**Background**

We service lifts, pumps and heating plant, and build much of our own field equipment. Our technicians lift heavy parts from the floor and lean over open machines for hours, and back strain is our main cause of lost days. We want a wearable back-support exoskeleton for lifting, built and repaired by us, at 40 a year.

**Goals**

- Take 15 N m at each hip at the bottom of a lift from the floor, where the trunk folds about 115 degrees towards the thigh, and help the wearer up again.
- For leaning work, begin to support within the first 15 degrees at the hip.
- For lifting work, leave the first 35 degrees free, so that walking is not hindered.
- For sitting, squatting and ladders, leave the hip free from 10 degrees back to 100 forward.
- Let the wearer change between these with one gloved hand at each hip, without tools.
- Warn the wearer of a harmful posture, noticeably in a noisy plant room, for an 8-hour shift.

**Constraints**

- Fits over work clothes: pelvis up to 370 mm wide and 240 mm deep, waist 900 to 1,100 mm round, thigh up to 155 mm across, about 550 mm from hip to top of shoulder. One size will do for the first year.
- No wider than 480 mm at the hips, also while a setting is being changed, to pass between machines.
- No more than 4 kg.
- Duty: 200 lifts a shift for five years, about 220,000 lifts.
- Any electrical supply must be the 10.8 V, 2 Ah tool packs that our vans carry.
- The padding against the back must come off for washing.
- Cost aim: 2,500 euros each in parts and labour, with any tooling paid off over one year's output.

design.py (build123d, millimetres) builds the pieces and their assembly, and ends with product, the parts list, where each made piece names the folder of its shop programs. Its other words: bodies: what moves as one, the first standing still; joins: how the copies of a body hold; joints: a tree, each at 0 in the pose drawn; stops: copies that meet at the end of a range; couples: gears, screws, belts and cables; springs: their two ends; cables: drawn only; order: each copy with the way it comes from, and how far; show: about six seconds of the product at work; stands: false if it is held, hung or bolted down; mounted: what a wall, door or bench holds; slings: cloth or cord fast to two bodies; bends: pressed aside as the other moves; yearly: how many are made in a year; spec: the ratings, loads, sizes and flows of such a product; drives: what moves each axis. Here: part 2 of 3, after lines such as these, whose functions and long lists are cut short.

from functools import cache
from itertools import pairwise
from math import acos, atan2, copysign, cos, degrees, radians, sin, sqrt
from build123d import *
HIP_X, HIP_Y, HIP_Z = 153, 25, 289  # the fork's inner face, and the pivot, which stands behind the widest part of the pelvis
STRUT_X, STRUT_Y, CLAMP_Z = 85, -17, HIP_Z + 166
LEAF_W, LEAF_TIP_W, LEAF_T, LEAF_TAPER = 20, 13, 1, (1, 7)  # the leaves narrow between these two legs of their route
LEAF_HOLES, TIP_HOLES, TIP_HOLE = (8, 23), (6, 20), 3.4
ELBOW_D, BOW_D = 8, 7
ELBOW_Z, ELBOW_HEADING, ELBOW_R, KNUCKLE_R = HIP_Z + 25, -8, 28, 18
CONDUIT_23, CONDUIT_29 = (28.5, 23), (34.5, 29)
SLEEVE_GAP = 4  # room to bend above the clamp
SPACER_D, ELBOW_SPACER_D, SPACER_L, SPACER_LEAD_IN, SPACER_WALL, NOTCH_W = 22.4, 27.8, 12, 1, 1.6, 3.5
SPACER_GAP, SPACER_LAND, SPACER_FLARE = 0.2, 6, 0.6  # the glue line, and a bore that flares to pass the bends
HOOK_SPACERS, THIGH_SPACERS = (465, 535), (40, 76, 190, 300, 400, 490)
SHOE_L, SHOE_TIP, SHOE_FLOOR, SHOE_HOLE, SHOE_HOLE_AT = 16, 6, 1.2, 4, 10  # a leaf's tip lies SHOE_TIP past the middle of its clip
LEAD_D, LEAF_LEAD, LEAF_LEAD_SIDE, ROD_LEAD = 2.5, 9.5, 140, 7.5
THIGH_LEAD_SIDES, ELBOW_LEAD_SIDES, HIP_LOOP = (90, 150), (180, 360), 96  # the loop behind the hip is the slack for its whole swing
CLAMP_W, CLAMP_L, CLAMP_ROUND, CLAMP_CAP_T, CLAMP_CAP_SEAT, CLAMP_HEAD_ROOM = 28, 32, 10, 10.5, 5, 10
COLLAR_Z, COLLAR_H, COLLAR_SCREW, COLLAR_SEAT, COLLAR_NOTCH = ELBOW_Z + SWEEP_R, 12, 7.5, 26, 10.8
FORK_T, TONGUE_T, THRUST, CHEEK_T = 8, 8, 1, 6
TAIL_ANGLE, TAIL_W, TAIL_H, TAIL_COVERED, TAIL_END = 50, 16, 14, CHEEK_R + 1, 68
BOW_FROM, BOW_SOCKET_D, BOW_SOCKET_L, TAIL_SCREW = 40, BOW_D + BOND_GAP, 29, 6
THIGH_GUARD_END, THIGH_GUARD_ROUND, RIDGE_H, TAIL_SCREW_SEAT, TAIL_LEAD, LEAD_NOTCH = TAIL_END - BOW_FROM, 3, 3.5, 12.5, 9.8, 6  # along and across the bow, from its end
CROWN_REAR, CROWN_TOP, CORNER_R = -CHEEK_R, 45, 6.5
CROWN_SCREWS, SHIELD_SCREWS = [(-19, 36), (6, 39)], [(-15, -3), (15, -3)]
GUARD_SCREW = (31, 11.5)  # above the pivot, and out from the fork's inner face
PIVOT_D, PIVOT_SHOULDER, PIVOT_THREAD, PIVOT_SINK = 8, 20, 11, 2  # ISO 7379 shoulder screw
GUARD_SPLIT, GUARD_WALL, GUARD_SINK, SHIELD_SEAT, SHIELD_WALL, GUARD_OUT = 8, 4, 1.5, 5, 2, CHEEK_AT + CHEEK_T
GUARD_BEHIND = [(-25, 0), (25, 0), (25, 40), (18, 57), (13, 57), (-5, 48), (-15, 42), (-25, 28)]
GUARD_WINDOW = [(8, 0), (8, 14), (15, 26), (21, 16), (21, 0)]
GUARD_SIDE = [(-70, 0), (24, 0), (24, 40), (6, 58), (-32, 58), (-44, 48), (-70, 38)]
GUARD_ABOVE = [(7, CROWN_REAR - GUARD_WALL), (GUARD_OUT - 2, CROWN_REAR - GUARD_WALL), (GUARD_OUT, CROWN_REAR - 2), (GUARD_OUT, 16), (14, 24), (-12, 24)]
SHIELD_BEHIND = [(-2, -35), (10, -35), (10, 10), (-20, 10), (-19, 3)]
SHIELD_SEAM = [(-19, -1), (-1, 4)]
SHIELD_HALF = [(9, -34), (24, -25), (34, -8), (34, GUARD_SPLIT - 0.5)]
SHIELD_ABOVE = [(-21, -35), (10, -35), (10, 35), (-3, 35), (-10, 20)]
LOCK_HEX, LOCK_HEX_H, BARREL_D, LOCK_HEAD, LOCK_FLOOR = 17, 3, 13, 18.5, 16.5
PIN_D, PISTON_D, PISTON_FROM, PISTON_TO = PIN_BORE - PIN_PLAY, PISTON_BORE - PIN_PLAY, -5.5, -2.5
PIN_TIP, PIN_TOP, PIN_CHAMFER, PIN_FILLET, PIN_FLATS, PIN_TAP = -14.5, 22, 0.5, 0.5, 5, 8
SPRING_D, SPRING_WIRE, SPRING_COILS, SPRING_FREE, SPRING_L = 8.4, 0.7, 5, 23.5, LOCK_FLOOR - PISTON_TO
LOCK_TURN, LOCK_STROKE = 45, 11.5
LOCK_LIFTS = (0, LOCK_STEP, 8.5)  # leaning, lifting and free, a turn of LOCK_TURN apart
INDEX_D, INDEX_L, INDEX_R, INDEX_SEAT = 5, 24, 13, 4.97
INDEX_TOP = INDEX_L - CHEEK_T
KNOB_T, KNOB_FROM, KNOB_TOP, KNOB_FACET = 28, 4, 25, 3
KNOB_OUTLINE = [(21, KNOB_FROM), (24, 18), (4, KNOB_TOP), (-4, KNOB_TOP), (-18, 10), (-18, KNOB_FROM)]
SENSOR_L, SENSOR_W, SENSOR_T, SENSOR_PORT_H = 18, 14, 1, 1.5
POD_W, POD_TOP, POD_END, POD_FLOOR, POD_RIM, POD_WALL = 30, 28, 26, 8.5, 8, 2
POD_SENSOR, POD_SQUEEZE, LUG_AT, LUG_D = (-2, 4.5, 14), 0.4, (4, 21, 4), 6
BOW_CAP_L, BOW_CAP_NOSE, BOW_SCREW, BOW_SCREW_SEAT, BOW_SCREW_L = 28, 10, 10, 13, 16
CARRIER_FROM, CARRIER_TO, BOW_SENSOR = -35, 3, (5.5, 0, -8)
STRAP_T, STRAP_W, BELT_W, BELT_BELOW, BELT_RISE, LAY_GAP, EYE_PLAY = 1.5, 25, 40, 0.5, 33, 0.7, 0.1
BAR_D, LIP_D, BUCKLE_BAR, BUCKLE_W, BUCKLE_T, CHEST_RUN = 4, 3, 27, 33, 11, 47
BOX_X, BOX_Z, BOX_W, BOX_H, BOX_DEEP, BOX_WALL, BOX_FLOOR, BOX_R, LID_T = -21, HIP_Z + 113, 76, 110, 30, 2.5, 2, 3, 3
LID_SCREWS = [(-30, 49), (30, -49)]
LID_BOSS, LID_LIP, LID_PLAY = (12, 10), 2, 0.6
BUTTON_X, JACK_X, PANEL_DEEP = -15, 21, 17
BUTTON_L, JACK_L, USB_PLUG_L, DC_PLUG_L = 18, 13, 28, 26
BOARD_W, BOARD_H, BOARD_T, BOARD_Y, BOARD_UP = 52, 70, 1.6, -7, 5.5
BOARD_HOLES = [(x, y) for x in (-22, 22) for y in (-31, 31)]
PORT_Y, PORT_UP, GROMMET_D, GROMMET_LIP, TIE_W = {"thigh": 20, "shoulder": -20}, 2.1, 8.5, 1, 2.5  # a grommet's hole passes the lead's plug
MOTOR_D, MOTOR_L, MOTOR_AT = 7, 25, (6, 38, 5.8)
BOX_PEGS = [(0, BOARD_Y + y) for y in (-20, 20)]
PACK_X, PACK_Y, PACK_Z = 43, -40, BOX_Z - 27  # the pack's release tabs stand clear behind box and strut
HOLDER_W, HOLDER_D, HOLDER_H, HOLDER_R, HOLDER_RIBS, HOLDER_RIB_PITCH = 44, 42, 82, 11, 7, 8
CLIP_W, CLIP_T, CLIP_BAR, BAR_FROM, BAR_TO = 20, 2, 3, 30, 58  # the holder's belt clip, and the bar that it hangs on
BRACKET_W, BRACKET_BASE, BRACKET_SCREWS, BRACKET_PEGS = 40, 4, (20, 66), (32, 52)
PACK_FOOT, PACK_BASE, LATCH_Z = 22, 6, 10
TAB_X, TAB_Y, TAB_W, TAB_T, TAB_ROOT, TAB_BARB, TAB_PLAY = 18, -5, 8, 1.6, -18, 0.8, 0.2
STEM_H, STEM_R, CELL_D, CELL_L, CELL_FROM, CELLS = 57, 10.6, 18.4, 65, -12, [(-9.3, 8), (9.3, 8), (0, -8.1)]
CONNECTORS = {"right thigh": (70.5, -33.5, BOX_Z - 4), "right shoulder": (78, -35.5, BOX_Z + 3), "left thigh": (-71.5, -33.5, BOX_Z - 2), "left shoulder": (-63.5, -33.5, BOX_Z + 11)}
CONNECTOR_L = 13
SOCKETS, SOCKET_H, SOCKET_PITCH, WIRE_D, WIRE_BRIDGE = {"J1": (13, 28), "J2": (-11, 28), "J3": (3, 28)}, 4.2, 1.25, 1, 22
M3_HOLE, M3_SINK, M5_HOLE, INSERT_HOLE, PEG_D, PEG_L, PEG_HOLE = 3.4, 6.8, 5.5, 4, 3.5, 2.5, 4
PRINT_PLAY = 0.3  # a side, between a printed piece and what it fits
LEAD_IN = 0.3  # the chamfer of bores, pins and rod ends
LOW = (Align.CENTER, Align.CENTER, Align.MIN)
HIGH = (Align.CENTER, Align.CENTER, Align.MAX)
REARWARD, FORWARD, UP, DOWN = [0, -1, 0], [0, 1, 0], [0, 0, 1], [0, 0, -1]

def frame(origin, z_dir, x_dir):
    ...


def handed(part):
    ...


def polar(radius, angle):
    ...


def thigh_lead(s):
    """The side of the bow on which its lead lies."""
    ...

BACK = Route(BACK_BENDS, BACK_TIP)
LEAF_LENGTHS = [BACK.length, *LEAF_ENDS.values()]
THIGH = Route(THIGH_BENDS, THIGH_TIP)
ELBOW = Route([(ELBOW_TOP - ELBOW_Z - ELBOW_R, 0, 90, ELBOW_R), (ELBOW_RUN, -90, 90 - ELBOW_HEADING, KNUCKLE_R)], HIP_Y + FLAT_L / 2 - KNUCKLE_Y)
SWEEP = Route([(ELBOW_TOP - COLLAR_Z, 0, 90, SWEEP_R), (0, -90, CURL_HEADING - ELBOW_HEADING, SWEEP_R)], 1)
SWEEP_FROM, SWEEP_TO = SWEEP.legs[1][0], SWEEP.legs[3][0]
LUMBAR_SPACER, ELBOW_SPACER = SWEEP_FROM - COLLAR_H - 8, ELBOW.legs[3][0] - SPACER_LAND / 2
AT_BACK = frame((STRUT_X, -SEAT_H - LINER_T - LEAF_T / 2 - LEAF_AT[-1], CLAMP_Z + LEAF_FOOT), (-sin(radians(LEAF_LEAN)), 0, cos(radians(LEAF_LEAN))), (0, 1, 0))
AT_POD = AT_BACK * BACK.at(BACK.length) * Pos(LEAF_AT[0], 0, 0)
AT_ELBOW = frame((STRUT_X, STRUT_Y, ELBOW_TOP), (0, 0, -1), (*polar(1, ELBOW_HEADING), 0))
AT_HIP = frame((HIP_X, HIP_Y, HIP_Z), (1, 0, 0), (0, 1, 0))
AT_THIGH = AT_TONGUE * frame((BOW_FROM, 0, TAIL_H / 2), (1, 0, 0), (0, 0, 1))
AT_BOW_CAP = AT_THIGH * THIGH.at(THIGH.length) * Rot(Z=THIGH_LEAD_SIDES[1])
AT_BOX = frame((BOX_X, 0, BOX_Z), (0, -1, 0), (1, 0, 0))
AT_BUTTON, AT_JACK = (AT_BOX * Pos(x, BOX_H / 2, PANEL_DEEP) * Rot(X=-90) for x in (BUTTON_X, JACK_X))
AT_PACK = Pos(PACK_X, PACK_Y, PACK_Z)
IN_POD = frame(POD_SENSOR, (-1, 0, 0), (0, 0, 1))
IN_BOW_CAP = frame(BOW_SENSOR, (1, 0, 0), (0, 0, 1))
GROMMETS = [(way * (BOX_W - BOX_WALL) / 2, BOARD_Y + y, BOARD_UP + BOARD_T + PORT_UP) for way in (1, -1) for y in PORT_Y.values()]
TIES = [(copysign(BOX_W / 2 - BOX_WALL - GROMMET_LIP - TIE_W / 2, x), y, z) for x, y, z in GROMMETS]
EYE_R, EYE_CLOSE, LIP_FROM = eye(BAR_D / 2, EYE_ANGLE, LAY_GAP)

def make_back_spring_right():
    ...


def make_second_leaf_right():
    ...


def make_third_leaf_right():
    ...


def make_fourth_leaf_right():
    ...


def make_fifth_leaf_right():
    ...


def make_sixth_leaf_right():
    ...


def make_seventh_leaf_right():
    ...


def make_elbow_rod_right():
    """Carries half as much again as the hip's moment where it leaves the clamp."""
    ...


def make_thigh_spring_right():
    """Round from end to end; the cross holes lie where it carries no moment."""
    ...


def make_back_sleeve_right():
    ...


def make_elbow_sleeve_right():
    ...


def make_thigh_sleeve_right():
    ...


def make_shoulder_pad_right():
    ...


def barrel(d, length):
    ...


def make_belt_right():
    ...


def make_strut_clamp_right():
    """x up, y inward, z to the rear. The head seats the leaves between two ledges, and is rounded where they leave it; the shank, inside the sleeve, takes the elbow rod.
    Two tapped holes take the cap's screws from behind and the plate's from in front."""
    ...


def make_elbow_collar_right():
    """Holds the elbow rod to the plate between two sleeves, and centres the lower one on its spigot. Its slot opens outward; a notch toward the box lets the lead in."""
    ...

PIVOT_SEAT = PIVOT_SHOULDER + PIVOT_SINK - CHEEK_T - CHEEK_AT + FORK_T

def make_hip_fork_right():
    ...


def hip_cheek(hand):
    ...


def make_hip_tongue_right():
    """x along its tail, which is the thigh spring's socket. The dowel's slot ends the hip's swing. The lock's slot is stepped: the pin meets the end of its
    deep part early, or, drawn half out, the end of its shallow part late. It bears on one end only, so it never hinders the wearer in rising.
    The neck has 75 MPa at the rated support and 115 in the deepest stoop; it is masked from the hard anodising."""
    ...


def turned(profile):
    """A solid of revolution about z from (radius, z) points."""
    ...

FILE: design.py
def make_lock_pin():
    """Hardened, tempered tough and ground; its two flats key it to the knob"""
    r, piston = PIN_D / 2, PISTON_D / 2
    with BuildPart() as pin:
        with BuildSketch(Plane.XZ) as profile:
            Polygon((0, PIN_TIP), (r - PIN_CHAMFER, PIN_TIP), (r, PIN_TIP + PIN_CHAMFER), (r, PISTON_FROM), (piston, PISTON_FROM), (piston, PISTON_TO), (r, PISTON_TO),
                    (r, PIN_TOP - LEAD_IN), (r - LEAD_IN, PIN_TOP), (0, PIN_TOP), align=None)
            fillet([v for v in profile.vertices() if Vector(v) in (Vector(r, PISTON_FROM), Vector(r, PISTON_TO))], PIN_FILLET)
        revolve(axis=Axis.Z)
        with Locations(*[(0, way * (PIN_FLATS + PIN_D) / 2, LOCK_HEAD) for way in (1, -1)]):
            Box(PIN_D, PIN_D, PIN_TOP, align=LOW, mode=Mode.SUBTRACT)
        with Locations((0, 0, PIN_TOP)):
            Hole(3 / 2, PIN_TAP)
            Hole(2.5 / 2, PIN_TAP + 1.5)
    return pin.part


def make_lock_spring():
    """Presses with 4 N as fitted, and 15 N with the knob pulled right out"""
    with BuildPart() as spring:
        Cylinder(SPRING_D / 2, SPRING_L, align=LOW)
        Cylinder(SPRING_D / 2 - SPRING_WIRE, SPRING_L, align=LOW, mode=Mode.SUBTRACT)
    return spring.part


def make_lock_knob():
    """Pulled right out, it turns between the ends of its groove; let go, it drops onto the index pin with one of three wells, whose depths set the lock.
    The shallowest, which keeps the hip free, is 2.5 deep, and its walls are upright."""
    well, groove = INDEX_D + 2 * PRINT_PLAY, INDEX_TOP - LOCK_STROKE + 0.5
    with BuildPart() as knob:
        with BuildSketch(Plane.XZ):
            Polygon(*KNOB_OUTLINE, align=None)
        extrude(amount=KNOB_T / 2, both=True)
        chamfer(knob.edges().filter_by(Plane.XZ).filter_by(lambda edge: edge.center().Z > KNOB_FROM + 1), KNOB_FACET)
        Cylinder(BARREL_D / 2 + PRINT_PLAY, LOCK_HEAD, align=LOW, mode=Mode.SUBTRACT)
        with BuildSketch():
            Circle(PIN_D / 2 + 0.15)
            Rectangle(2 * PIN_D, PIN_FLATS + 0.2, mode=Mode.INTERSECT)
        extrude(amount=PIN_TOP, mode=Mode.SUBTRACT)
        with Locations((0, 0, KNOB_TOP)):
            CounterSinkHole(M3_HOLE / 2, M3_SINK / 2, KNOB_TOP - PIN_TOP, 90)
        with BuildSketch():
            SlotArc(Edge.make_circle(INDEX_R, start_angle=-LOCK_TURN, end_angle=LOCK_TURN), well)
        extrude(amount=groove, dir=(0, 0, 1), mode=Mode.SUBTRACT)
        for setting, lift in enumerate(LOCK_LIFTS):
            with Locations(polar(INDEX_R, (1 - setting) * LOCK_TURN)):
                Cylinder(well / 2, INDEX_TOP - lift if lift else LOCK_HEAD, align=LOW, mode=Mode.SUBTRACT)
    return knob.part


PLAN = Plane((0, 0, 0), x_dir=(0, 0, 1), z_dir=(0, 1, 0))  # seen from above: outward, forward
REAR = Plane.ZY  # seen from behind: outward, up
SLEEVE_END = AT_HIP.inverse() * AT_ELBOW * SWEEP.at(SWEEP_TO)
GUARD_LEAD = SLEEVE_END * Pos(ROD_LEAD, 0, 3 * LEAD_D)


@cache
def make_upper_guard_right():
    """Drops over the crown and the elbow rod's end; the elbow sleeve butts on its slanted face, and closes the slot that the lead is laid in."""
    knuckle = [(p.Z, p.X) for p in ((AT_HIP.inverse() * AT_ELBOW * ELBOW.at(ELBOW.legs[3][0] + ELBOW.legs[3][1] * t)).position for t in (0, 0.5, 1))]
    face = [(p.Z, p.X) for p in ((SLEEVE_END * Pos(0, y, 0)).position for y in (-21, 20))]
    with BuildPart() as guard:
        with BuildSketch(PLAN.offset(GUARD_SPLIT)):
            Polygon(*face, (face[1][0] + 3, face[1][1] + 2), *GUARD_ABOVE, align=None)
        extrude(amount=50, dir=(0, 1, 0))
        with BuildSketch(REAR):
            Polygon(*GUARD_BEHIND, align=None)
        extrude(amount=70, both=True, mode=Mode.INTERSECT)
        with BuildSketch():
            Polygon(*GUARD_SIDE, align=None)
        extrude(amount=30, both=True, mode=Mode.INTERSECT)
        with Locations((CROWN_REAR, 0, -PRINT_PLAY)):  # room for fork and cheek
            Box(70, CROWN_TOP + PRINT_PLAY, 30, align=Align.MIN, mode=Mode.SUBTRACT)
        with BuildSketch(REAR.offset(-CROWN_REAR)):  # the gabled window behind the tongue
            Polygon(*GUARD_WINDOW, align=None)
        extrude(amount=GUARD_WALL, both=True, mode=Mode.SUBTRACT)
        with Locations((CROWN_REAR + 2, 0, -9)):  # for the rod's flat and its screws
            Box(55.5, 36, 9, align=Align.MIN, mode=Mode.SUBTRACT)
        with BuildSketch(PLAN):  # for the rod's knuckle
            SlotArc(Edge.make_three_point_arc(*knuckle), ELBOW_D + 3)
        extrude(amount=ELBOW_Z - HIP_Z + ROD_LEAD + 2, dir=(0, 1, 0), mode=Mode.SUBTRACT)
        with Locations(GUARD_LEAD * Pos(-2, 0, 2)):  # for the lead
            Box(40, NOTCH_W, 5 * LEAD_D, align=(Align.MIN, Align.CENTER, Align.MAX), mode=Mode.SUBTRACT)
        with Locations(frame((CROWN_REAR - GUARD_WALL, *GUARD_SCREW), (-1, 0, 0), (0, 0, 1))):
            CounterBoreHole(M3_HOLE / 2, 7 / 2, GUARD_SINK, GUARD_WALL + 1)
    return guard.part


def shield_block(inset):
    """What the shield's three outlines enclose, each drawn in by so much."""
    side = [*SHIELD_HALF, *[(-x, y) for x, y in reversed(SHIELD_HALF)]]
    with BuildPart() as block:
        for plane, points, mode in ((Plane.XY, side, Mode.ADD), (REAR, SHIELD_BEHIND, Mode.INTERSECT), (PLAN, SHIELD_ABOVE, Mode.INTERSECT)):
            with BuildSketch(plane):
                Polygon(*points, align=None)
                if inset:
                    offset(amount=-inset)
            extrude(amount=40, both=True, mode=mode)
        split(bisect_by=Plane.XY.offset(0 if inset else FORK_T - 0.5), keep=Keep.BOTTOM)
    return block.part


@cache
def make_hip_shield_right():
    """Covers the tongue and the pivot nut on the side of the body. It is hollow toward the fork, but for the bosses of its screws."""
    with BuildPart() as hollow:
        add(shield_block(SHIELD_WALL))
        with Locations(*SHIELD_SCREWS):
            Cylinder(6.4 / 2 + SHIELD_WALL, 30, align=HIGH, mode=Mode.SUBTRACT)
    with BuildPart() as shield:
        add(shield_block(0))
        add(hollow.part, mode=Mode.SUBTRACT)
        with BuildSketch(REAR.offset(SHIELD_HALF[-1][0])):  # the seam under its lip
            SlotArc(Edge.make_line(*SHIELD_SEAM), 1.5)
        extrude(amount=SHIELD_WALL / 2, both=True, mode=Mode.SUBTRACT)
        with BuildSketch():
            Polygon((-20.4, -7.2), (-13.2, -14.4), (13.2, -14.4), (20.4, -7.2), (20.4, 10), (-30.6, 10), align=None)
        extrude(amount=FORK_T, mode=Mode.SUBTRACT)
        with BuildSketch():
            with Locations((0, 5)):
                SlotCenterToCenter(10, 12.6, rotation=90)
        extrude(amount=FORK_T - PIVOT_SEAT - PIVOT_THREAD - 0.5, mode=Mode.SUBTRACT)
        with Locations(*[Pos(x, y, -SHIELD_SEAT - 20) * Rot(X=180) for x, y in SHIELD_SCREWS]):
            CounterBoreHole(M3_HOLE / 2, 6.4 / 2, 20)
    return shield.part


def make_thigh_guard():
    """A collar on the tongue's tail, as thick as the sleeve, which rocks on its ridge. The lead enters by a notch in its top, and runs on in a groove."""
    top, r = TAIL_COVERED - BOW_FROM + 0.1, CONDUIT_23[0] / 2
    with BuildPart() as guard:
        with Locations((0, 0, top)):
            Cylinder(r, THIGH_GUARD_END - top, align=LOW)
        fillet(guard.edges().group_by(Axis.Z)[0], THIGH_GUARD_ROUND)
        with BuildSketch(Plane.YZ):
            Polygon((2, THIGH_GUARD_END), (r + 1, THIGH_GUARD_END - RIDGE_H), (r + 1, THIGH_GUARD_END), align=None)
            mirror(about=Plane.YZ)
        extrude(amount=r, both=True, mode=Mode.SUBTRACT)
        Box(TAIL_H + 2 * PRINT_PLAY, TAIL_W + 2 * PRINT_PLAY, 2 * THIGH_GUARD_END, mode=Mode.SUBTRACT)
        Box(NOTCH_W, CONDUIT_23[1], 2 * THIGH_GUARD_END, mode=Mode.SUBTRACT)
        Box(NOTCH_W, CONDUIT_23[0], 2 * LEAD_NOTCH, mode=Mode.SUBTRACT)
        with Locations(Pos(TAIL_SCREW_SEAT + 3, 0, TAIL_SCREW) * Rot(Y=90)):
            CounterBoreHole(M3_HOLE / 2, 6.4 / 2, 3, 25)
    return guard.part


# ---------------------------------------------------------------- sensor housings: z along the core, origin at its tip


def make_sensor_carrier():
    """Bonded on the bow's tip. The board lies in an open bed, where its lead is plugged in; the sleeve then passes over both"""
    bed, length = BOW_SENSOR[0], CARRIER_TO - CARRIER_FROM
    with BuildPart() as carrier:
        with Locations((0, 0, CARRIER_FROM + length / 2)):
            add(barrel(SPACER_D, length))
        with Locations(Pos(0, 0, CARRIER_FROM) * Rot(X=180)):
            CounterSinkHole(BOW_D / 2 + SPACER_GAP, BOW_D / 2 + SPACER_GAP + SPACER_FLARE, -CARRIER_FROM, 90)
        with Locations((bed + SENSOR_T, 0, -BOW_CAP_L + 1)):
            Box(SPACER_D, SPACER_D, length, align=(Align.MIN, Align.CENTER, Align.MIN), mode=Mode.SUBTRACT)
        with Locations(BOW_SENSOR):
            Box(SPACER_D, SENSOR_W + 2 * PRINT_PLAY, SENSOR_L + 2 * PRINT_PLAY, align=(Align.MIN, Align.CENTER, Align.CENTER), mode=Mode.SUBTRACT)
        with BuildSketch():
            with Locations((ROD_LEAD + SPACER_D / 2, 0)):
                SlotCenterToCenter(SPACER_D, NOTCH_W)
        extrude(amount=CARRIER_FROM, mode=Mode.SUBTRACT)
        with BuildSketch():  # two flutes lighten it
            with PolarLocations(SPACER_D / 2, 2, 115, 130, endpoint=True):
                Circle(SPACER_D / 2 - BOW_D / 2 - SPACER_FLARE - SPACER_WALL)
        extrude(amount=length, both=True, mode=Mode.SUBTRACT)
        with Locations(Pos(-SPACER_D / 2, 0, -BOW_SCREW) * Rot(Y=-90)):
            Hole(2.3 / 2, SPACER_D / 2)
    return carrier.part


def make_bow_cap():
    """A thimble over the sensor, which closes the thigh sleeve. Its screw goes through the carrier into the rod's cross hole."""
    r, bore, floor = CONDUIT_23[0] / 2, SPACER_D / 2 + PRINT_PLAY, CARRIER_TO + PRINT_PLAY
    with BuildPart() as cap:
        add(turned([(0, floor), (bore, floor), (bore, 0.6 - BOW_CAP_L), (bore + 0.6, -BOW_CAP_L), (r, -BOW_CAP_L), (r, BOW_CAP_NOSE), (0, BOW_CAP_NOSE)]))
        fillet(cap.edges().filter_by(GeomType.CIRCLE).sort_by(Axis.Z)[-1], BOW_CAP_NOSE)
        with Locations(Pos(-r, 0, -BOW_SCREW) * Rot(Y=-90)):
            CounterBoreHole(M3_HOLE / 2, 6.2 / 2, r - BOW_SCREW_SEAT, r)
    return cap.part


def pod_outline(inset):
    with BuildSketch(Plane.YZ) as outline:
        with Locations((0, (POD_END - POD_TOP) / 2)):
            RectangleRounded(POD_W - 2 * inset, POD_TOP + POD_END - 2 * inset, 4 - inset)
    return outline.sketch


@cache
def make_shoulder_pod_right():
    """x toward the body. Holds the shoulder sensor, and anchors the chest strap on its lug."""
    x, y, z = POD_SENSOR
    with BuildPart() as pod:
        extrude(pod_outline(0).moved(Pos(POD_SQUEEZE - POD_RIM, 0, 0)), amount=POD_RIM - POD_SQUEEZE + POD_FLOOR)
        fillet(pod.edges().group_by(Axis.X)[-1], 1.5)
        extrude(pod_outline(POD_WALL).moved(Pos(-POD_RIM, 0, 0)), amount=POD_RIM + LEAF_T / 2, mode=Mode.SUBTRACT)
        with Locations((x - 1, y, z + 0.5)):
            Box(LEAF_T / 2 - x + 1.5, SENSOR_W + 3.4, SENSOR_L + 3, align=(Align.MIN, Align.CENTER, Align.CENTER))
        with Locations(POD_SENSOR):
            Box(2, SENSOR_W + 2 * PRINT_PLAY, SENSOR_L + 2 * PRINT_PLAY, align=(Align.MAX, Align.CENTER, Align.CENTER), mode=Mode.SUBTRACT)
        with Locations((LEAF_T / 2, 0, -POD_TOP)):
            Box(LEAF_T + 2 * PRINT_PLAY, LEAF_TIP_W + 2 * PRINT_PLAY, 2 * POD_WALL + 1, align=(Align.MAX, Align.CENTER, Align.CENTER), mode=Mode.SUBTRACT)
            with Locations((-3, polar(LEAF_LEAD, LEAF_LEAD_SIDE)[1], 0)):
                Box(POD_RIM, 3.8, 2 * POD_WALL + 1, align=(Align.MAX, Align.CENTER, Align.CENTER), mode=Mode.SUBTRACT)
        with Locations(*[Pos(LEAF_T / 2, 0, -s) * Rot(Y=-90) for s in TIP_HOLES]):
            Hole(INSERT_HOLE / 2, 6.2)
        with Locations(LUG_AT):
            Cylinder(LUG_D / 2, STRAP_W + 4)
            with Locations(*[(0, -1.75, way * (STRAP_W + 5) / 2) for way in (1, -1)]):
                Box(LUG_D + 1, 11.5, 3)
    return pod.part


def make_pod_lid():
    """Stands just clear of the pod's rim, so that its bosses press the leaf onto the pod's floor."""
    with BuildPart() as lid:
        extrude(pod_outline(0), amount=-POD_WALL)
        chamfer(lid.edges().group_by(Axis.X)[0], 0.8)
        with Locations(*[Pos(0, 0, -s) * Rot(Y=90) for s in TIP_HOLES]):
            Cylinder(4, POD_RIM - LEAF_T / 2, align=LOW)
        with Locations(*[Pos(-POD_WALL, 0, -s) * Rot(Y=-90) for s in TIP_HOLES]):
            CounterSinkHole(M3_HOLE / 2, M3_SINK / 2, None, 90)
    return lid.part


def make_sensor_board():
    with BuildPart() as board:
        Box(SENSOR_L, SENSOR_W, SENSOR_T, align=LOW)
    return board.part


# ---------------------------------------------------------------- box and battery


def make_box():
    """x right, y up, z to the rear. Two pegs under its floor locate it on the plate."""
    with BuildPart() as box:
        with BuildSketch():
            RectangleRounded(BOX_W, BOX_H, BOX_R)
        extrude(amount=BOX_DEEP)
        with BuildSketch(Plane.XY.offset(BOX_FLOOR)):
            RectangleRounded(BOX_W - 2 * BOX_WALL, BOX_H - 2 * BOX_WALL, 1)
            with Locations(*[(copysign(BOX_W / 2, x), copysign(BOX_H / 2, y)) for x, y in LID_SCREWS]):
                RectangleRounded(2 * LID_BOSS[0], 2 * LID_BOSS[1], 3.5, mode=Mode.SUBTRACT)
        extrude(amount=BOX_DEEP, mode=Mode.SUBTRACT)
        with Locations(*BOX_PEGS):
            Cylinder(PEG_D / 2, PEG_L, align=HIGH)
        with Locations(*[(x, BOARD_Y + y) for x, y in BOARD_HOLES]):
            Cylinder(3.5, BOARD_UP, align=LOW)
            Cylinder(M3_HOLE / 2, BOARD_UP, align=LOW, mode=Mode.SUBTRACT)
        with Locations((*MOTOR_AT[:2], 0)):
            Box(MOTOR_L - 7, MOTOR_D + 4, MOTOR_AT[2], align=LOW)
        with Locations(MOTOR_AT):
            Cylinder(MOTOR_D / 2 + 0.05, MOTOR_L, rotation=(0, 90, 0), mode=Mode.SUBTRACT)
        with Locations(*[(x, y, BOX_DEEP) for x, y in LID_SCREWS]):
            Hole(INSERT_HOLE / 2, 7.5)
        for x, d in ((BUTTON_X, 12.2), (JACK_X, 8.2)):
            with Locations((x, BOX_H / 2, PANEL_DEEP)):
                Cylinder(d / 2, 2 * BOX_WALL + 1, rotation=(90, 0, 0), mode=Mode.SUBTRACT)
        with Locations(*GROMMETS):
            Cylinder(GROMMET_D / 2, BOX_WALL + 1, rotation=(0, 90, 0), mode=Mode.SUBTRACT)
    return box.part


def make_box_lid():
    with BuildPart() as lid:
        with BuildSketch():
            RectangleRounded(BOX_W, BOX_H, BOX_R)
        extrude(amount=LID_T)
        fillet(lid.edges().group_by(Axis.Z)[-1], 1)
        with BuildSketch():
            inside = BOX_W - 2 * BOX_WALL - LID_PLAY, BOX_H - 2 * BOX_WALL - LID_PLAY
            RectangleRounded(*inside, 2)
            RectangleRounded(inside[0] - 3, inside[1] - 3, 1, mode=Mode.SUBTRACT)
            with Locations(*LID_SCREWS):
                Rectangle(16, 16, mode=Mode.SUBTRACT)
        extrude(amount=-LID_LIP)
        with Locations(*[(x, y, LID_T) for x, y in LID_SCREWS]):
            CounterSinkHole(M3_HOLE / 2, M3_SINK / 2, None, 90)
    return lid.part


def make_main_board():
    with BuildPart() as board:
        with BuildSketch():
            Rectangle(BOARD_W, BOARD_H)
            with Locations(*BOARD_HOLES):
                Circle(3.2 / 2, mode=Mode.SUBTRACT)
        extrude(amount=BOARD_T)
    return board.part


def make_battery_bracket():
    """Cradles the holder, which hangs by its belt clip on the bar; a lead lies in the channel under it"""
    face, bar, wide, narrow = -PACK_Y, HOLDER_D / 2, BRACKET_W / 2, CLIP_W / 2 + 4
    half = [(wide, bar - 3), (wide, bar + CLIP_BAR), (narrow, bar + 7), (narrow, face)]
    with BuildPart() as bracket:
        with Locations((0, face, BRACKET_SCREWS[0] - 6)):
            Box(CLIP_W, BRACKET_BASE, BRACKET_SCREWS[1] - BRACKET_SCREWS[0] + 12, align=(Align.CENTER, Align.MAX, Align.MIN))
        fillet(bracket.edges().filter_by(Axis.Y), 5)
        with BuildSketch(Plane.XY.offset(BAR_FROM)):
            Polygon(*half, *[(-x, y) for x, y in reversed(half)], align=None)
            RectangleRounded(HOLDER_W + 2 * PRINT_PLAY, HOLDER_D, HOLDER_R, mode=Mode.SUBTRACT)
            with Locations((0, bar + CLIP_BAR)):
                Rectangle(CLIP_W + 2 * PRINT_PLAY, face - bar - CLIP_BAR - BRACKET_BASE, align=(Align.CENTER, Align.MIN), mode=Mode.SUBTRACT)
        extrude(amount=BAR_TO - BAR_FROM)
        with Locations((0, face, BOX_Z + BOARD_Y + PORT_Y["thigh"] - PACK_Z)):
            Box(BRACKET_W, 2 * (BOARD_UP + BOARD_T + PORT_UP + 2), NOTCH_W + 1, mode=Mode.SUBTRACT)
        with Locations(*[Pos(0, face, z) * Rot(X=90) for z in BRACKET_SCREWS]):
            Cylinder(M3_HOLE / 2, BRACKET_BASE, align=LOW, mode=Mode.SUBTRACT)
        with Locations(*[Pos(0, face, z) * Rot(X=-90) for z in BRACKET_PEGS]):
            Cylinder(PEG_D / 2, PEG_L, align=LOW)
    return bracket.part


def stem_outline(radius):
    with BuildSketch() as outline:
        Polygon(*reversed(CELLS), align=None)
        offset(amount=radius)
    return outline.sketch


def make_battery_holder():
    """Slip-on USB adapter for a 12 V class tool pack, with its belt clip; the socket is USB type A."""
    face, clip = HOLDER_D / 2, HOLDER_D / 2 + CLIP_BAR + TAB_PLAY
    with BuildPart() as holder:
        with BuildSketch():
            RectangleRounded(HOLDER_W, HOLDER_D, HOLDER_R)
        extrude(amount=HOLDER_H)
        fillet(holder.edges().group_by(Axis.Z)[-1], 4)
        with BuildSketch(Plane.XY.offset(8)):
            with Locations((0, -HOLDER_D / 2)):
                Rectangle(HOLDER_W, 8)
            RectangleRounded(HOLDER_W - 2, HOLDER_D - 2, HOLDER_R - 1, mode=Mode.SUBTRACT)
        groove = extrude(amount=2.5, mode=Mode.PRIVATE)
        with Locations(*[(0, 0, k * HOLDER_RIB_PITCH) for k in range(HOLDER_RIBS)]):
            add(groove, mode=Mode.SUBTRACT)
        with Locations((5, -HOLDER_D / 2, HOLDER_H - 17)):
            Box(10, 2, 4)
        with BuildSketch(Plane.YZ):
            Polygon((face, BAR_TO), (clip, BAR_TO), (clip, BAR_FROM - 0.1), (clip - TAB_BARB, BAR_FROM - 0.1), (clip + 0.6, BAR_FROM - 5), (clip + CLIP_T, BAR_FROM - 5),
                    (clip + CLIP_T, BAR_TO + 4), (face, BAR_TO + 8), align=None)
        extrude(amount=CLIP_W / 2, both=True)
        extrude(stem_outline(STEM_R + 0.15), amount=STEM_H, dir=(0, 0, 1), mode=Mode.SUBTRACT)
        for reach, z in ((0, 0), (TAB_BARB, LATCH_Z - 0.1)):  # ways and ledges for the pack's tabs
            with Locations((0, TAB_Y, z)):
                Box(2 * (TAB_X + TAB_T + TAB_PLAY + reach), TAB_W + 1, LATCH_Z + 4 - z, align=LOW, mode=Mode.SUBTRACT)
        with Locations((0, 0, HOLDER_H)):
            Box(12, 4.5, 9, align=HIGH, mode=Mode.SUBTRACT)
    return holder.part


def make_battery_case():
    """Squeezing the ribbed tab on each flank draws its barb off the holder's ledge."""
    out, flank = TAB_X + TAB_T, (HOLDER_W - 1) / 2
    tab = [(TAB_X, TAB_ROOT), (out, TAB_ROOT), (out, -13), (flank - 0.4, -11), (flank - 0.4, -1), (out, -1), (out, LATCH_Z), (out + TAB_BARB, LATCH_Z), (out - 0.6, LATCH_Z + 3.5), (TAB_X, LATCH_Z + 3.5)]
    with BuildPart() as case:
        with BuildSketch():
            RectangleRounded(HOLDER_W - 1, HOLDER_D, HOLDER_R - 2)
        extrude(amount=-PACK_FOOT)
        chamfer(case.edges().group_by(Axis.Z)[-1], 0.8)
        extrude(stem_outline(STEM_R), amount=STEM_H, dir=(0, 0, 1))
        with Locations(*[(way * (TAB_X + 1.8), TAB_Y, TAB_ROOT) for way in (1, -1)]):
            Box(6, TAB_W + 1, -TAB_ROOT, align=LOW, mode=Mode.SUBTRACT)
        with BuildSketch(Plane.XZ.offset(-TAB_Y)):
            Polygon(*tab, align=None)
            with Locations(*[(flank - 0.4, z) for z in (-9, -6, -3)]):
                Rectangle(1.6, 1.2)
            mirror(about=Plane.YZ)
        extrude(amount=TAB_W / 2, both=True)
        extrude(stem_outline(CELL_D / 2 + 0.02).moved(Pos(0, 0, CELL_FROM + CELL_L)), amount=PACK_FOOT + CELL_FROM + CELL_L, dir=(0, 0, -1), mode=Mode.SUBTRACT)
    return case.part


def make_battery_base():
    with BuildPart() as base:
        with BuildSketch():
            RectangleRounded(HOLDER_W - 3, HOLDER_D, HOLDER_R - 2)
        extrude(amount=-PACK_BASE)
        fillet(base.edges().group_by(Axis.Z)[0], 2.5)
        extrude(stem_outline(CELL_D / 2), amount=PACK_FOOT + CELL_FROM, dir=(0, 0, 1))
    return base.part


def make_battery_cell():
    r = CELL_D / 2
    return turned([(0, 0), (r - 0.4, 0), (r, 0.5), (r, CELL_L - 1.7), (r - 0.4, CELL_L - 1.2), (3.3, CELL_L - 1.2), (3.3, CELL_L), (0, CELL_L)])


def make_usb_plug():
    with BuildPart() as plug:
        with Locations((0, 0, -9)):
            Box(12, 4.54, 12, align=LOW)  # USB type A, gripped by the socket's springs
        with BuildSketch(Plane.XY.offset(2.5)):
            RectangleRounded(15.5, 8, 2)
        extrude(amount=20)
        Cylinder(2, USB_PLUG_L, align=LOW)
    return plug.part


def make_dc_plug():
    return turned([(0, -7.5), (2.75, -7.5), (2.75, 2), (5.5, 2), (5.5, 17), (3.6, 21), (2.6, DC_PLUG_L), (0, DC_PLUG_L)])


def make_dc_jack():
    return turned([(0, -JACK_L), (3.25, -JACK_L), (3.25, -8), (4, -8), (4, 0), (5, 0), (5, 2), (2.75, 2), (2.75, -7.5), (0, -7.5)])


def make_power_button():
    with BuildPart() as button:
        add(turned([(0, -BUTTON_L), (5, -BUTTON_L), (5, -12), (6, -12), (6, 0), (8, 0), (8, 1.2), (7, 2), (5.5, 2), (5.5, 5), (0, 5)]))
        fillet(button.edges().filter_by(GeomType.CIRCLE).sort_by(Axis.Z)[-1], 2)
    return button.part


def make_vibration_motor():
    with BuildPart() as motor:
        Cylinder(MOTOR_D / 2, MOTOR_L)
        fillet(motor.edges().sort_by(Axis.Z)[-1], 2)
    return motor.part


def make_grommet():
    """Slit, so that it goes on a lead that has its plugs."""
    r, t, lip = GROMMET_D / 2, BOX_WALL / 2, GROMMET_LIP
    with BuildPart() as grommet:
        add(turned([(LEAD_D / 2, -t - lip), (r + lip, -t - lip), (r + lip, -t), (r, -t), (r, t), (r + lip, t), (r + lip, t + lip), (LEAD_D / 2, t + lip)]))
        Box(GROMMET_D, 0.2, GROMMET_D, align=(Align.MAX, Align.CENTER, Align.CENTER), mode=Mode.SUBTRACT)
    return grommet.part


def make_cable_tie():
    """Drawn tight on a lead behind a grommet or spacer, it keeps a pull off the sockets."""
    with BuildPart() as tie:
        Cylinder(LEAD_D / 2 + 1, TIE_W)
        with Locations((LEAD_D / 2 + 2, 0, 0)):
            Box(3.5, 4, TIE_W)
        Cylinder(LEAD_D / 2, TIE_W, mode=Mode.SUBTRACT)
    return tie.part


def make_lead_connector():
    """A latched plug and socket of 1.25 mm pitch, mated."""
    with BuildPart() as connector:
        Box(6.8, 4, CONNECTOR_L / 2 + 1, align=LOW)
        with Locations((0, 0, 1)):
            Box(5.6, 3.2, CONNECTOR_L / 2, align=HIGH)
        with Locations((0, -2, 1)):
            Box(2.4, 1.2, 5)
    return connector.part

def buckle_end(way):
    """A ladder lock: the strap goes round the bar, and its own pull pinches the free end against the lip."""
    with BuildPart() as end:
        with Locations(*[(way * (BUCKLE_BAR + 1), y * (STRAP_W + BUCKLE_W + 1) / 4, 0) for y in (1, -1)]):
            Box(18, (BUCKLE_W - STRAP_W - 1) / 2, 7)
        fillet(end.edges().filter_by(Axis.Y), 2)
        with Locations((way * BUCKLE_BAR, 0, 0)):
            Cylinder(BAR_D / 2, STRAP_W + 2, rotation=(90, 0, 0))
        with Locations((way * (BUCKLE_BAR + LIP_FROM), 0, EYE_R - 1.5 * STRAP_T - LAY_GAP - LIP_D / 2)):
            Cylinder(LIP_D / 2, STRAP_W + 2, rotation=(90, 0, 0))
    return end.part


def make_buckle_socket():
    with BuildPart() as socket:
        with Locations((-6, 0, 0)):
            Box(32, BUCKLE_W, BUCKLE_T)
        fillet(socket.edges().filter_by(Axis.X), 1.9)
        add(buckle_end(-1))
        with Locations((-3, 0, 0)):
            Box(28, BUCKLE_W - 4, 7, mode=Mode.SUBTRACT)
        with Locations(*[(-6, y * BUCKLE_W / 2, 0) for y in (1, -1)]):
            Box(12, 10, BUCKLE_T, mode=Mode.SUBTRACT)
    return socket.part


def make_buckle_plug():
    prong = [(11, 11), (11, 13.5), (-0.05, 13.5), (-0.05, 16), (-6, 16), (-11.5, 13), (-11.5, 11)]
    with BuildPart() as plug:
        with Locations((16, 0, 0)):
            Box(12, BUCKLE_W, BUCKLE_T)
        fillet(plug.edges().filter_by(Axis.X), 1.9)
        add(buckle_end(1))
        with BuildSketch():
            Polygon(*prong, align=None)
            mirror(about=Plane.XZ)
            with Locations((-2, 0)):
                Rectangle(26, 6)
        extrude(amount=3.4, both=True)
    return plug.part


# ---------------------------------------------------------------- standard parts


def socket_screw(profile, top, key):
    with BuildPart() as screw:
        add(profile)
        with BuildSketch(Plane.XY.offset(top)):
            RegularPolygon(key / 2, 6, major_radius=False)
        extrude(amount=-0.55 * key, mode=Mode.SUBTRACT)
    return screw.part


@cache
def make_button_screw(d, length):
    """ISO 7380"""
    r, high, key = 0.95 * d, 0.55 * d, {3: 2, 4: 2.5, 5: 3}[d]
    with BuildPart() as blank:
        with BuildSketch(Plane.XZ):
            with BuildLine():
                Polyline((0.4 * d, high), (0, high), (0, -length), (0.38 * d, -length), (d / 2, 0.12 * d - length), (d / 2, 0), (r, 0), (r, 0.15 * high))
                RadiusArc((r, 0.15 * high), (0.4 * d, high), -1.1 * d)
            make_face()
        revolve(axis=Axis.Z)
    return socket_screw(blank.part, high, key)


@cache
def make_countersunk_screw(d, length):
    """ISO 10642"""
    return socket_screw(turned([(0, -length), (0.4 * d, -length), (d / 2, 0.1 * d - length), (d / 2, -0.62 * d), (1.12 * d, 0), (0, 0)]), 0, 2)


def make_socket_head_screw():
    """ISO 4762 M5 x 10"""
    return socket_screw(turned([(0, -10), (1.9, -10), (2.5, -9.4), (2.5, 0), (4.25, 0), (4.25, 4.5), (3.85, 5), (0, 5)]), 5, 4)


def make_tapping_screw():
    with BuildPart() as screw:
        add(turned([(0, -BOW_SCREW_L), (0.3, -BOW_SCREW_L), (1.45, 2.3 - BOW_SCREW_L), (1.45, 0), (2.75, 0), (2.75, 1.4), (1.8, 2.4), (0, 2.4)]))
        with Locations((0, 0, 2.4)):
            Box(3, 0.6, 2.4, mode=Mode.SUBTRACT)
            Box(0.6, 3, 2.4, mode=Mode.SUBTRACT)
    return screw.part


def make_pivot_screw():
    end = -PIVOT_SHOULDER - PIVOT_THREAD
    r = (PIVOT_D - 0.02) / 2
    return socket_screw(turned([(0, end), (2.4, end), (3, end + 0.6), (3, -PIVOT_SHOULDER), (r - 0.3, -PIVOT_SHOULDER), (r, 0.3 - PIVOT_SHOULDER), (r, 0), (6.5, 0), (6.5, 5), (6, 5.5), (0, 5.5)]), 5.5, 4)


def make_nut(d, across, high, collar=0):
    with BuildPart() as nut:
        with BuildSketch():
            RegularPolygon(across / 2, 6, major_radius=False)
        extrude(amount=high)
        if collar:
            Cylinder(0.46 * across, high + collar, align=LOW)
        Cylinder(d / 2, high + collar, align=LOW, mode=Mode.SUBTRACT)
    return nut.part


def make_dowel(d, length):
    return turned([(0, 0), (0.4 * d, 0), (d / 2, 0.1 * d), (d / 2, length - 0.1 * d), (0.4 * d, length), (0, length)])


def make_insert(d, length):
    return turned([(d / 2, -length), (d / 2 + 0.5, -length), (d / 2 + 0.5, 0), (d / 2, 0)])


# ---------------------------------------------------------------- left-hand pieces


def make_back_spring_left():
    return handed(make_back_spring_right())


def make_second_leaf_left():
    return handed(make_second_leaf_right())


def make_third_leaf_left():
    return handed(make_third_leaf_right())


def make_fourth_leaf_left():
    return handed(make_fourth_leaf_right())


def make_fifth_leaf_left():
    return handed(make_fifth_leaf_right())


def make_sixth_leaf_left():
    return handed(make_sixth_leaf_right())


def make_seventh_leaf_left():
    return handed(make_seventh_leaf_right())


def make_elbow_rod_left():
    return handed(make_elbow_rod_right())


def make_thigh_spring_left():
    return handed(make_thigh_spring_right())


def make_back_sleeve_left():
    return handed(make_back_sleeve_right())


def make_elbow_sleeve_left():
    return handed(make_elbow_sleeve_right())


def make_thigh_sleeve_left():
    return handed(make_thigh_sleeve_right())


def make_shoulder_pad_left():
    return handed(make_shoulder_pad_right())


def make_belt_left():
    return handed(make_belt_right())


def make_strut_clamp_left():
    return handed(make_strut_clamp_right())


def make_elbow_collar_left():
    return handed(make_elbow_collar_right())


def make_hip_fork_left():
    return handed(make_hip_fork_right())


def make_hip_cheek_left():
    return handed(hip_cheek(-1))


def make_hip_tongue_left():
    return handed(make_hip_tongue_right())


def make_upper_guard_left():
    return handed(make_upper_guard_right())


def make_hip_shield_left():
    return handed(make_hip_shield_right())


def make_shoulder_pod_left():
    return handed(make_shoulder_pod_right())


# ---------------------------------------------------------------- leads


def laid(body, corners, radius=3.2 * LEAD_D):
    """A lead through corner points, each rounded: its points and directions."""
    corners = [Vector(p) for p in corners]
    ways = [(b - a).normalized() for a, b in zip(corners, corners[1:])]
    points = [(corners[0], ways[0])]
    for corner, before, after in zip(corners[1:], ways, ways[1:]):
        back = radius * sqrt((1 - before.dot(after)) / (1 + before.dot(after)))
        points += [(corner - before * back, before), (corner + after * back, after)]
    return [[body, list(p), list(way)] for p, way in [*points, (corners[-1], ways[-1])]]


def inside(body, place, route, stations):
    """A lead beside a core: (distance along it, offset, side) for each point."""
    planes = [Plane(place * route.at(s) * Pos(polar(offset, side))) for s, offset, side in stations]
    return [[body, list(p.origin), list(p.z_dir)] for p in planes]


def on(place, *points):
    return [(place * Pos(p)).position for p in points]


def flipped(points):
    return [[body.replace("right", "left"), [-p[0], *p[1:]], [-way[0], *way[1:]]] for body, p, way in points]


def leads():
    port_x, port_y, port_z = BOARD_W / 2, -(BOARD_UP + BOARD_T + PORT_UP), {k: BOX_Z + BOARD_Y + y for k, y in PORT_Y.items()}
    gap, slit, half, cables = STRUT_X - 17.5, CLAMP_L + SLEEVE_GAP / 2, CONNECTOR_L / 2, []
    steps = lambda a, b: [a + (b - a) * k / round((b - a) / 25) for k in range(round((b - a) / 25) + 1)]
    for side, way in (("right", 1), ("left", -1)):
        put = (lambda points: points) if way > 0 else flipped
        to_tie = lambda port: laid("frame", [(BOX_X + way * reach, port_y, port_z[port]) for reach in (port_x, TIES[0][0])])
        x, y, z = CONNECTORS[f"{side} thigh"]
        cables.append(to_tie("thigh") + laid("frame", [(BOX_X + way * port_x, port_y, port_z["thigh"]), (way * gap, port_y, port_z["thigh"]), (way * gap, -14, CLAMP_Z - 8), (way * (gap + 0.5), y, CLAMP_Z - 8), (x, y, z + half)])[1:])
        to_collar = laid("frame", [(abs(x), y, z - half), (abs(x), y, z - half - 5), (gap, STRUT_Y, COLLAR_Z + COLLAR_H + 5), (STRUT_X - COLLAR_NOTCH - 2, STRUT_Y, COLLAR_Z + 1)])
        first, last = ELBOW_LEAD_SIDES
        elbow = inside("frame", AT_ELBOW, SWEEP, [(SWEEP_FROM + s, r, first + a) for s, r, a in ((7, 11.5, 0), (23, 10.5, 60), (39, 8.5, 130))])
        elbow += inside("frame", AT_ELBOW, ELBOW, [(ELBOW_SPACER + s, ROD_LEAD, last) for s in (-9, 3)])
        rise = on(AT_HIP * GUARD_LEAD, (0, 0, -3.4 * LEAD_D), (0, 0, 0), (27, 0, 0))
        over = laid("frame", [*rise, (HIP_X + 26, rise[2].Y - 3, rise[2].Z), (HIP_X + 26, rise[2].Y - 22, rise[2].Z - 2)])
        over.append(["frame", [HIP_X + 20, HIP_Y - HIP_LOOP, ELBOW_Z], DOWN])
        entry = laid("right hip", on(AT_THIGH, (0, 38, 12), (0, 26, -3), (0, TAIL_LEAD, 2.5), (0, TAIL_LEAD, TAIL_END - BOW_FROM)))
        bow = inside("right bow", AT_THIGH, THIGH, [(THIGH_SPACERS[0] + 2, ROD_LEAD + 1.5, thigh_lead(0))]
                     + [(s, ROD_LEAD, thigh_lead(s)) for s in [THIGH_SPACERS[1] - 6, *steps(THIGH_SPACERS[1] + 9, THIGH.length + CARRIER_FROM)]])
        end = laid("right bow", on(AT_BOW_CAP * IN_BOW_CAP, *[(-SENSOR_L / 2 - s, 0, SENSOR_T + SENSOR_PORT_H) for s in (1, 0)]))[-1:]
        cables.append(put(to_collar + elbow + over + entry + bow + end))
        x, y, z = CONNECTORS[f"{side} shoulder"]
        cables.append(to_tie("shoulder") + laid("frame", [(BOX_X + way * port_x, port_y, port_z["shoulder"]), (way * gap, port_y, port_z["shoulder"]), (way * gap, y, port_z["shoulder"]), (x, y, z - half - 3), (x, y, z - half)])[1:])
        to_clamp = laid("frame", [(abs(x), y, z + half), (abs(x), y, z + 20), (gap + 0.5, y + 2, CLAMP_Z + 2), *on(AT_BACK, (-5.5, 20, 14), (-5.5, 20, slit), (-5.5, 2, slit), (-5.5, 2, slit + 9))])
        back = inside("right back", AT_BACK, BACK, [(75, ROD_LEAD, 150)] + [(s, LEAF_LEAD, LEAF_LEAD_SIDE) for s in steps(LEAF_LENGTHS[-1] - 2 * SHOE_L, BACK.length - POD_TOP)])
        end = laid("right back", on(AT_POD * IN_POD, *[(-SENSOR_L / 2 - s, 0, SENSOR_T + SENSOR_PORT_H) for s in (1, 0)]))[-1:]
        cables.append(put(to_clamp + back + laid("right back", on(AT_POD, (-4.5, 6, -6), (-4.5, 6, 0)))[:1] + end))
    cables = [{"d": LEAD_D, "finish": "black rubber", "through": points} for points in cables]
    usb, dc = on(AT_PACK, (0, 0, HOLDER_H + USB_PLUG_L))[0], on(AT_JACK, (0, 0, DC_PLUG_L))[0]
    cables.append({"d": 3, "finish": "black rubber", "through": laid("frame", [usb, (usb.X, usb.Y, usb.Z + 23), (dc.X, dc.Y, usb.Z + 23), dc], 21)})
    jack, button, motor = (JACK_X, BOX_H / 2 - JACK_L, PANEL_DEEP), (BUTTON_X, BOX_H / 2 - BUTTON_L, PANEL_DEEP), (MOTOR_AT[0] + MOTOR_L / 2, *MOTOR_AT[1:])
    for socket, terminal, colours in (("J1", jack, ("red", "black")), ("J2", button, ("red", "red", "blue", "black")), ("J3", motor, ("red", "black"))):
        for pole, colour in enumerate(colours):
            aside = SOCKET_PITCH * (pole - (len(colours) - 1) / 2)
            (x, y, z), (u, v) = terminal, (SOCKETS[socket][0] + aside, BOARD_Y + SOCKETS[socket][1])
            if terminal is motor:
                way_there = [(x, y - aside, z), (x + 5 - aside, y - aside, z), (x + 5 - aside, y - 9, WIRE_BRIDGE - aside), (u, v, WIRE_BRIDGE - aside)]
            else:
                way_there = [(x + aside, y, z), (x + aside, y - 4, z), (u, v, z)]
            corners = on(AT_BOX, *way_there, (u, v, BOARD_UP + BOARD_T + SOCKET_H))
            cables.append({"d": WIRE_D, "finish": f"{colour} plastic", "through": laid("frame", corners, 3.2 * WIRE_D)})
    return cables


# ---------------------------------------------------------------- product

SIDES = ("right", "left")
BLACK, WHITE, STEEL = "#1d1d1f plastic", "#d9d9d2 plastic", "stainless steel"


def made(name, material, finish, **more):
    return {name: {"folder": name.lower().replace(" ", "_"), "material": material, "finish": finish, **more}}


def made_pair(name, material, finish, **more):
    return made(f"{name} right", material, finish, **more) | made(f"{name} left", material, finish, **more)


def bought(name, what, finish=None, **more):
    return {name: {"bought": what, **({"finish": finish} if finish else {}), **more}}


def bought_pair(name, what, finish, **more):
    return bought(f"{name} right", what, finish, **more) | bought(f"{name} left", what, finish, **more)


def thread(male, d, pitch, start, end):
    return {"male": male, "d": d, "pitch": pitch, "from": list(start), "to": list(end)}


def each(name, count, k=0):
    """The copies of a piece on side k (0 right, 1 left), where each side has so many."""
    return [f"{name}-{k * count + n + 1}" for n in range(count)]


def way(place, direction=(0, 0, 1), k=0):
    v = (place * Pos(direction)).position - place.position
    return [round(c, 4) for c in (-v.X if k else v.X, v.Y, v.Z)]


def put(copies, direction=None, travel=40):
    return {"put": [copies] if isinstance(copies, str) else copies, **({"from": direction, "travel": travel} if direction else {})}


def along(copies, core):
    return {"put": [copies] if isinstance(copies, str) else copies, "along": core}


def threaded(*copies):
    return {"put": list(copies), "in_place": "threaded"}


def tied(*copies):
    return {"put": list(copies), "in_place": "tied"}


def pose(seconds, joints):
    return {"move": {f"{side} {joint}": value for side in SIDES for joint, value in joints.items()}, "seconds": seconds}


def stoop(free, back, bow):
    """Through the hip's free swing, on against the springs, and up again."""
    return [pose(0.3, {"hip": free}), pose(0.7, {"back": back, "bow": bow}), pose(0.6, {"back": 0, "bow": 0}), pose(0.2, {"hip": 0})]


def set_lock(setting):
    return [pose(0.15, {"lock.slide": LOCK_STROKE}), pose(0.2, {"lock.turn": setting * LOCK_TURN}), pose(0.15, {"lock.slide": LOCK_LIFTS[setting]})]
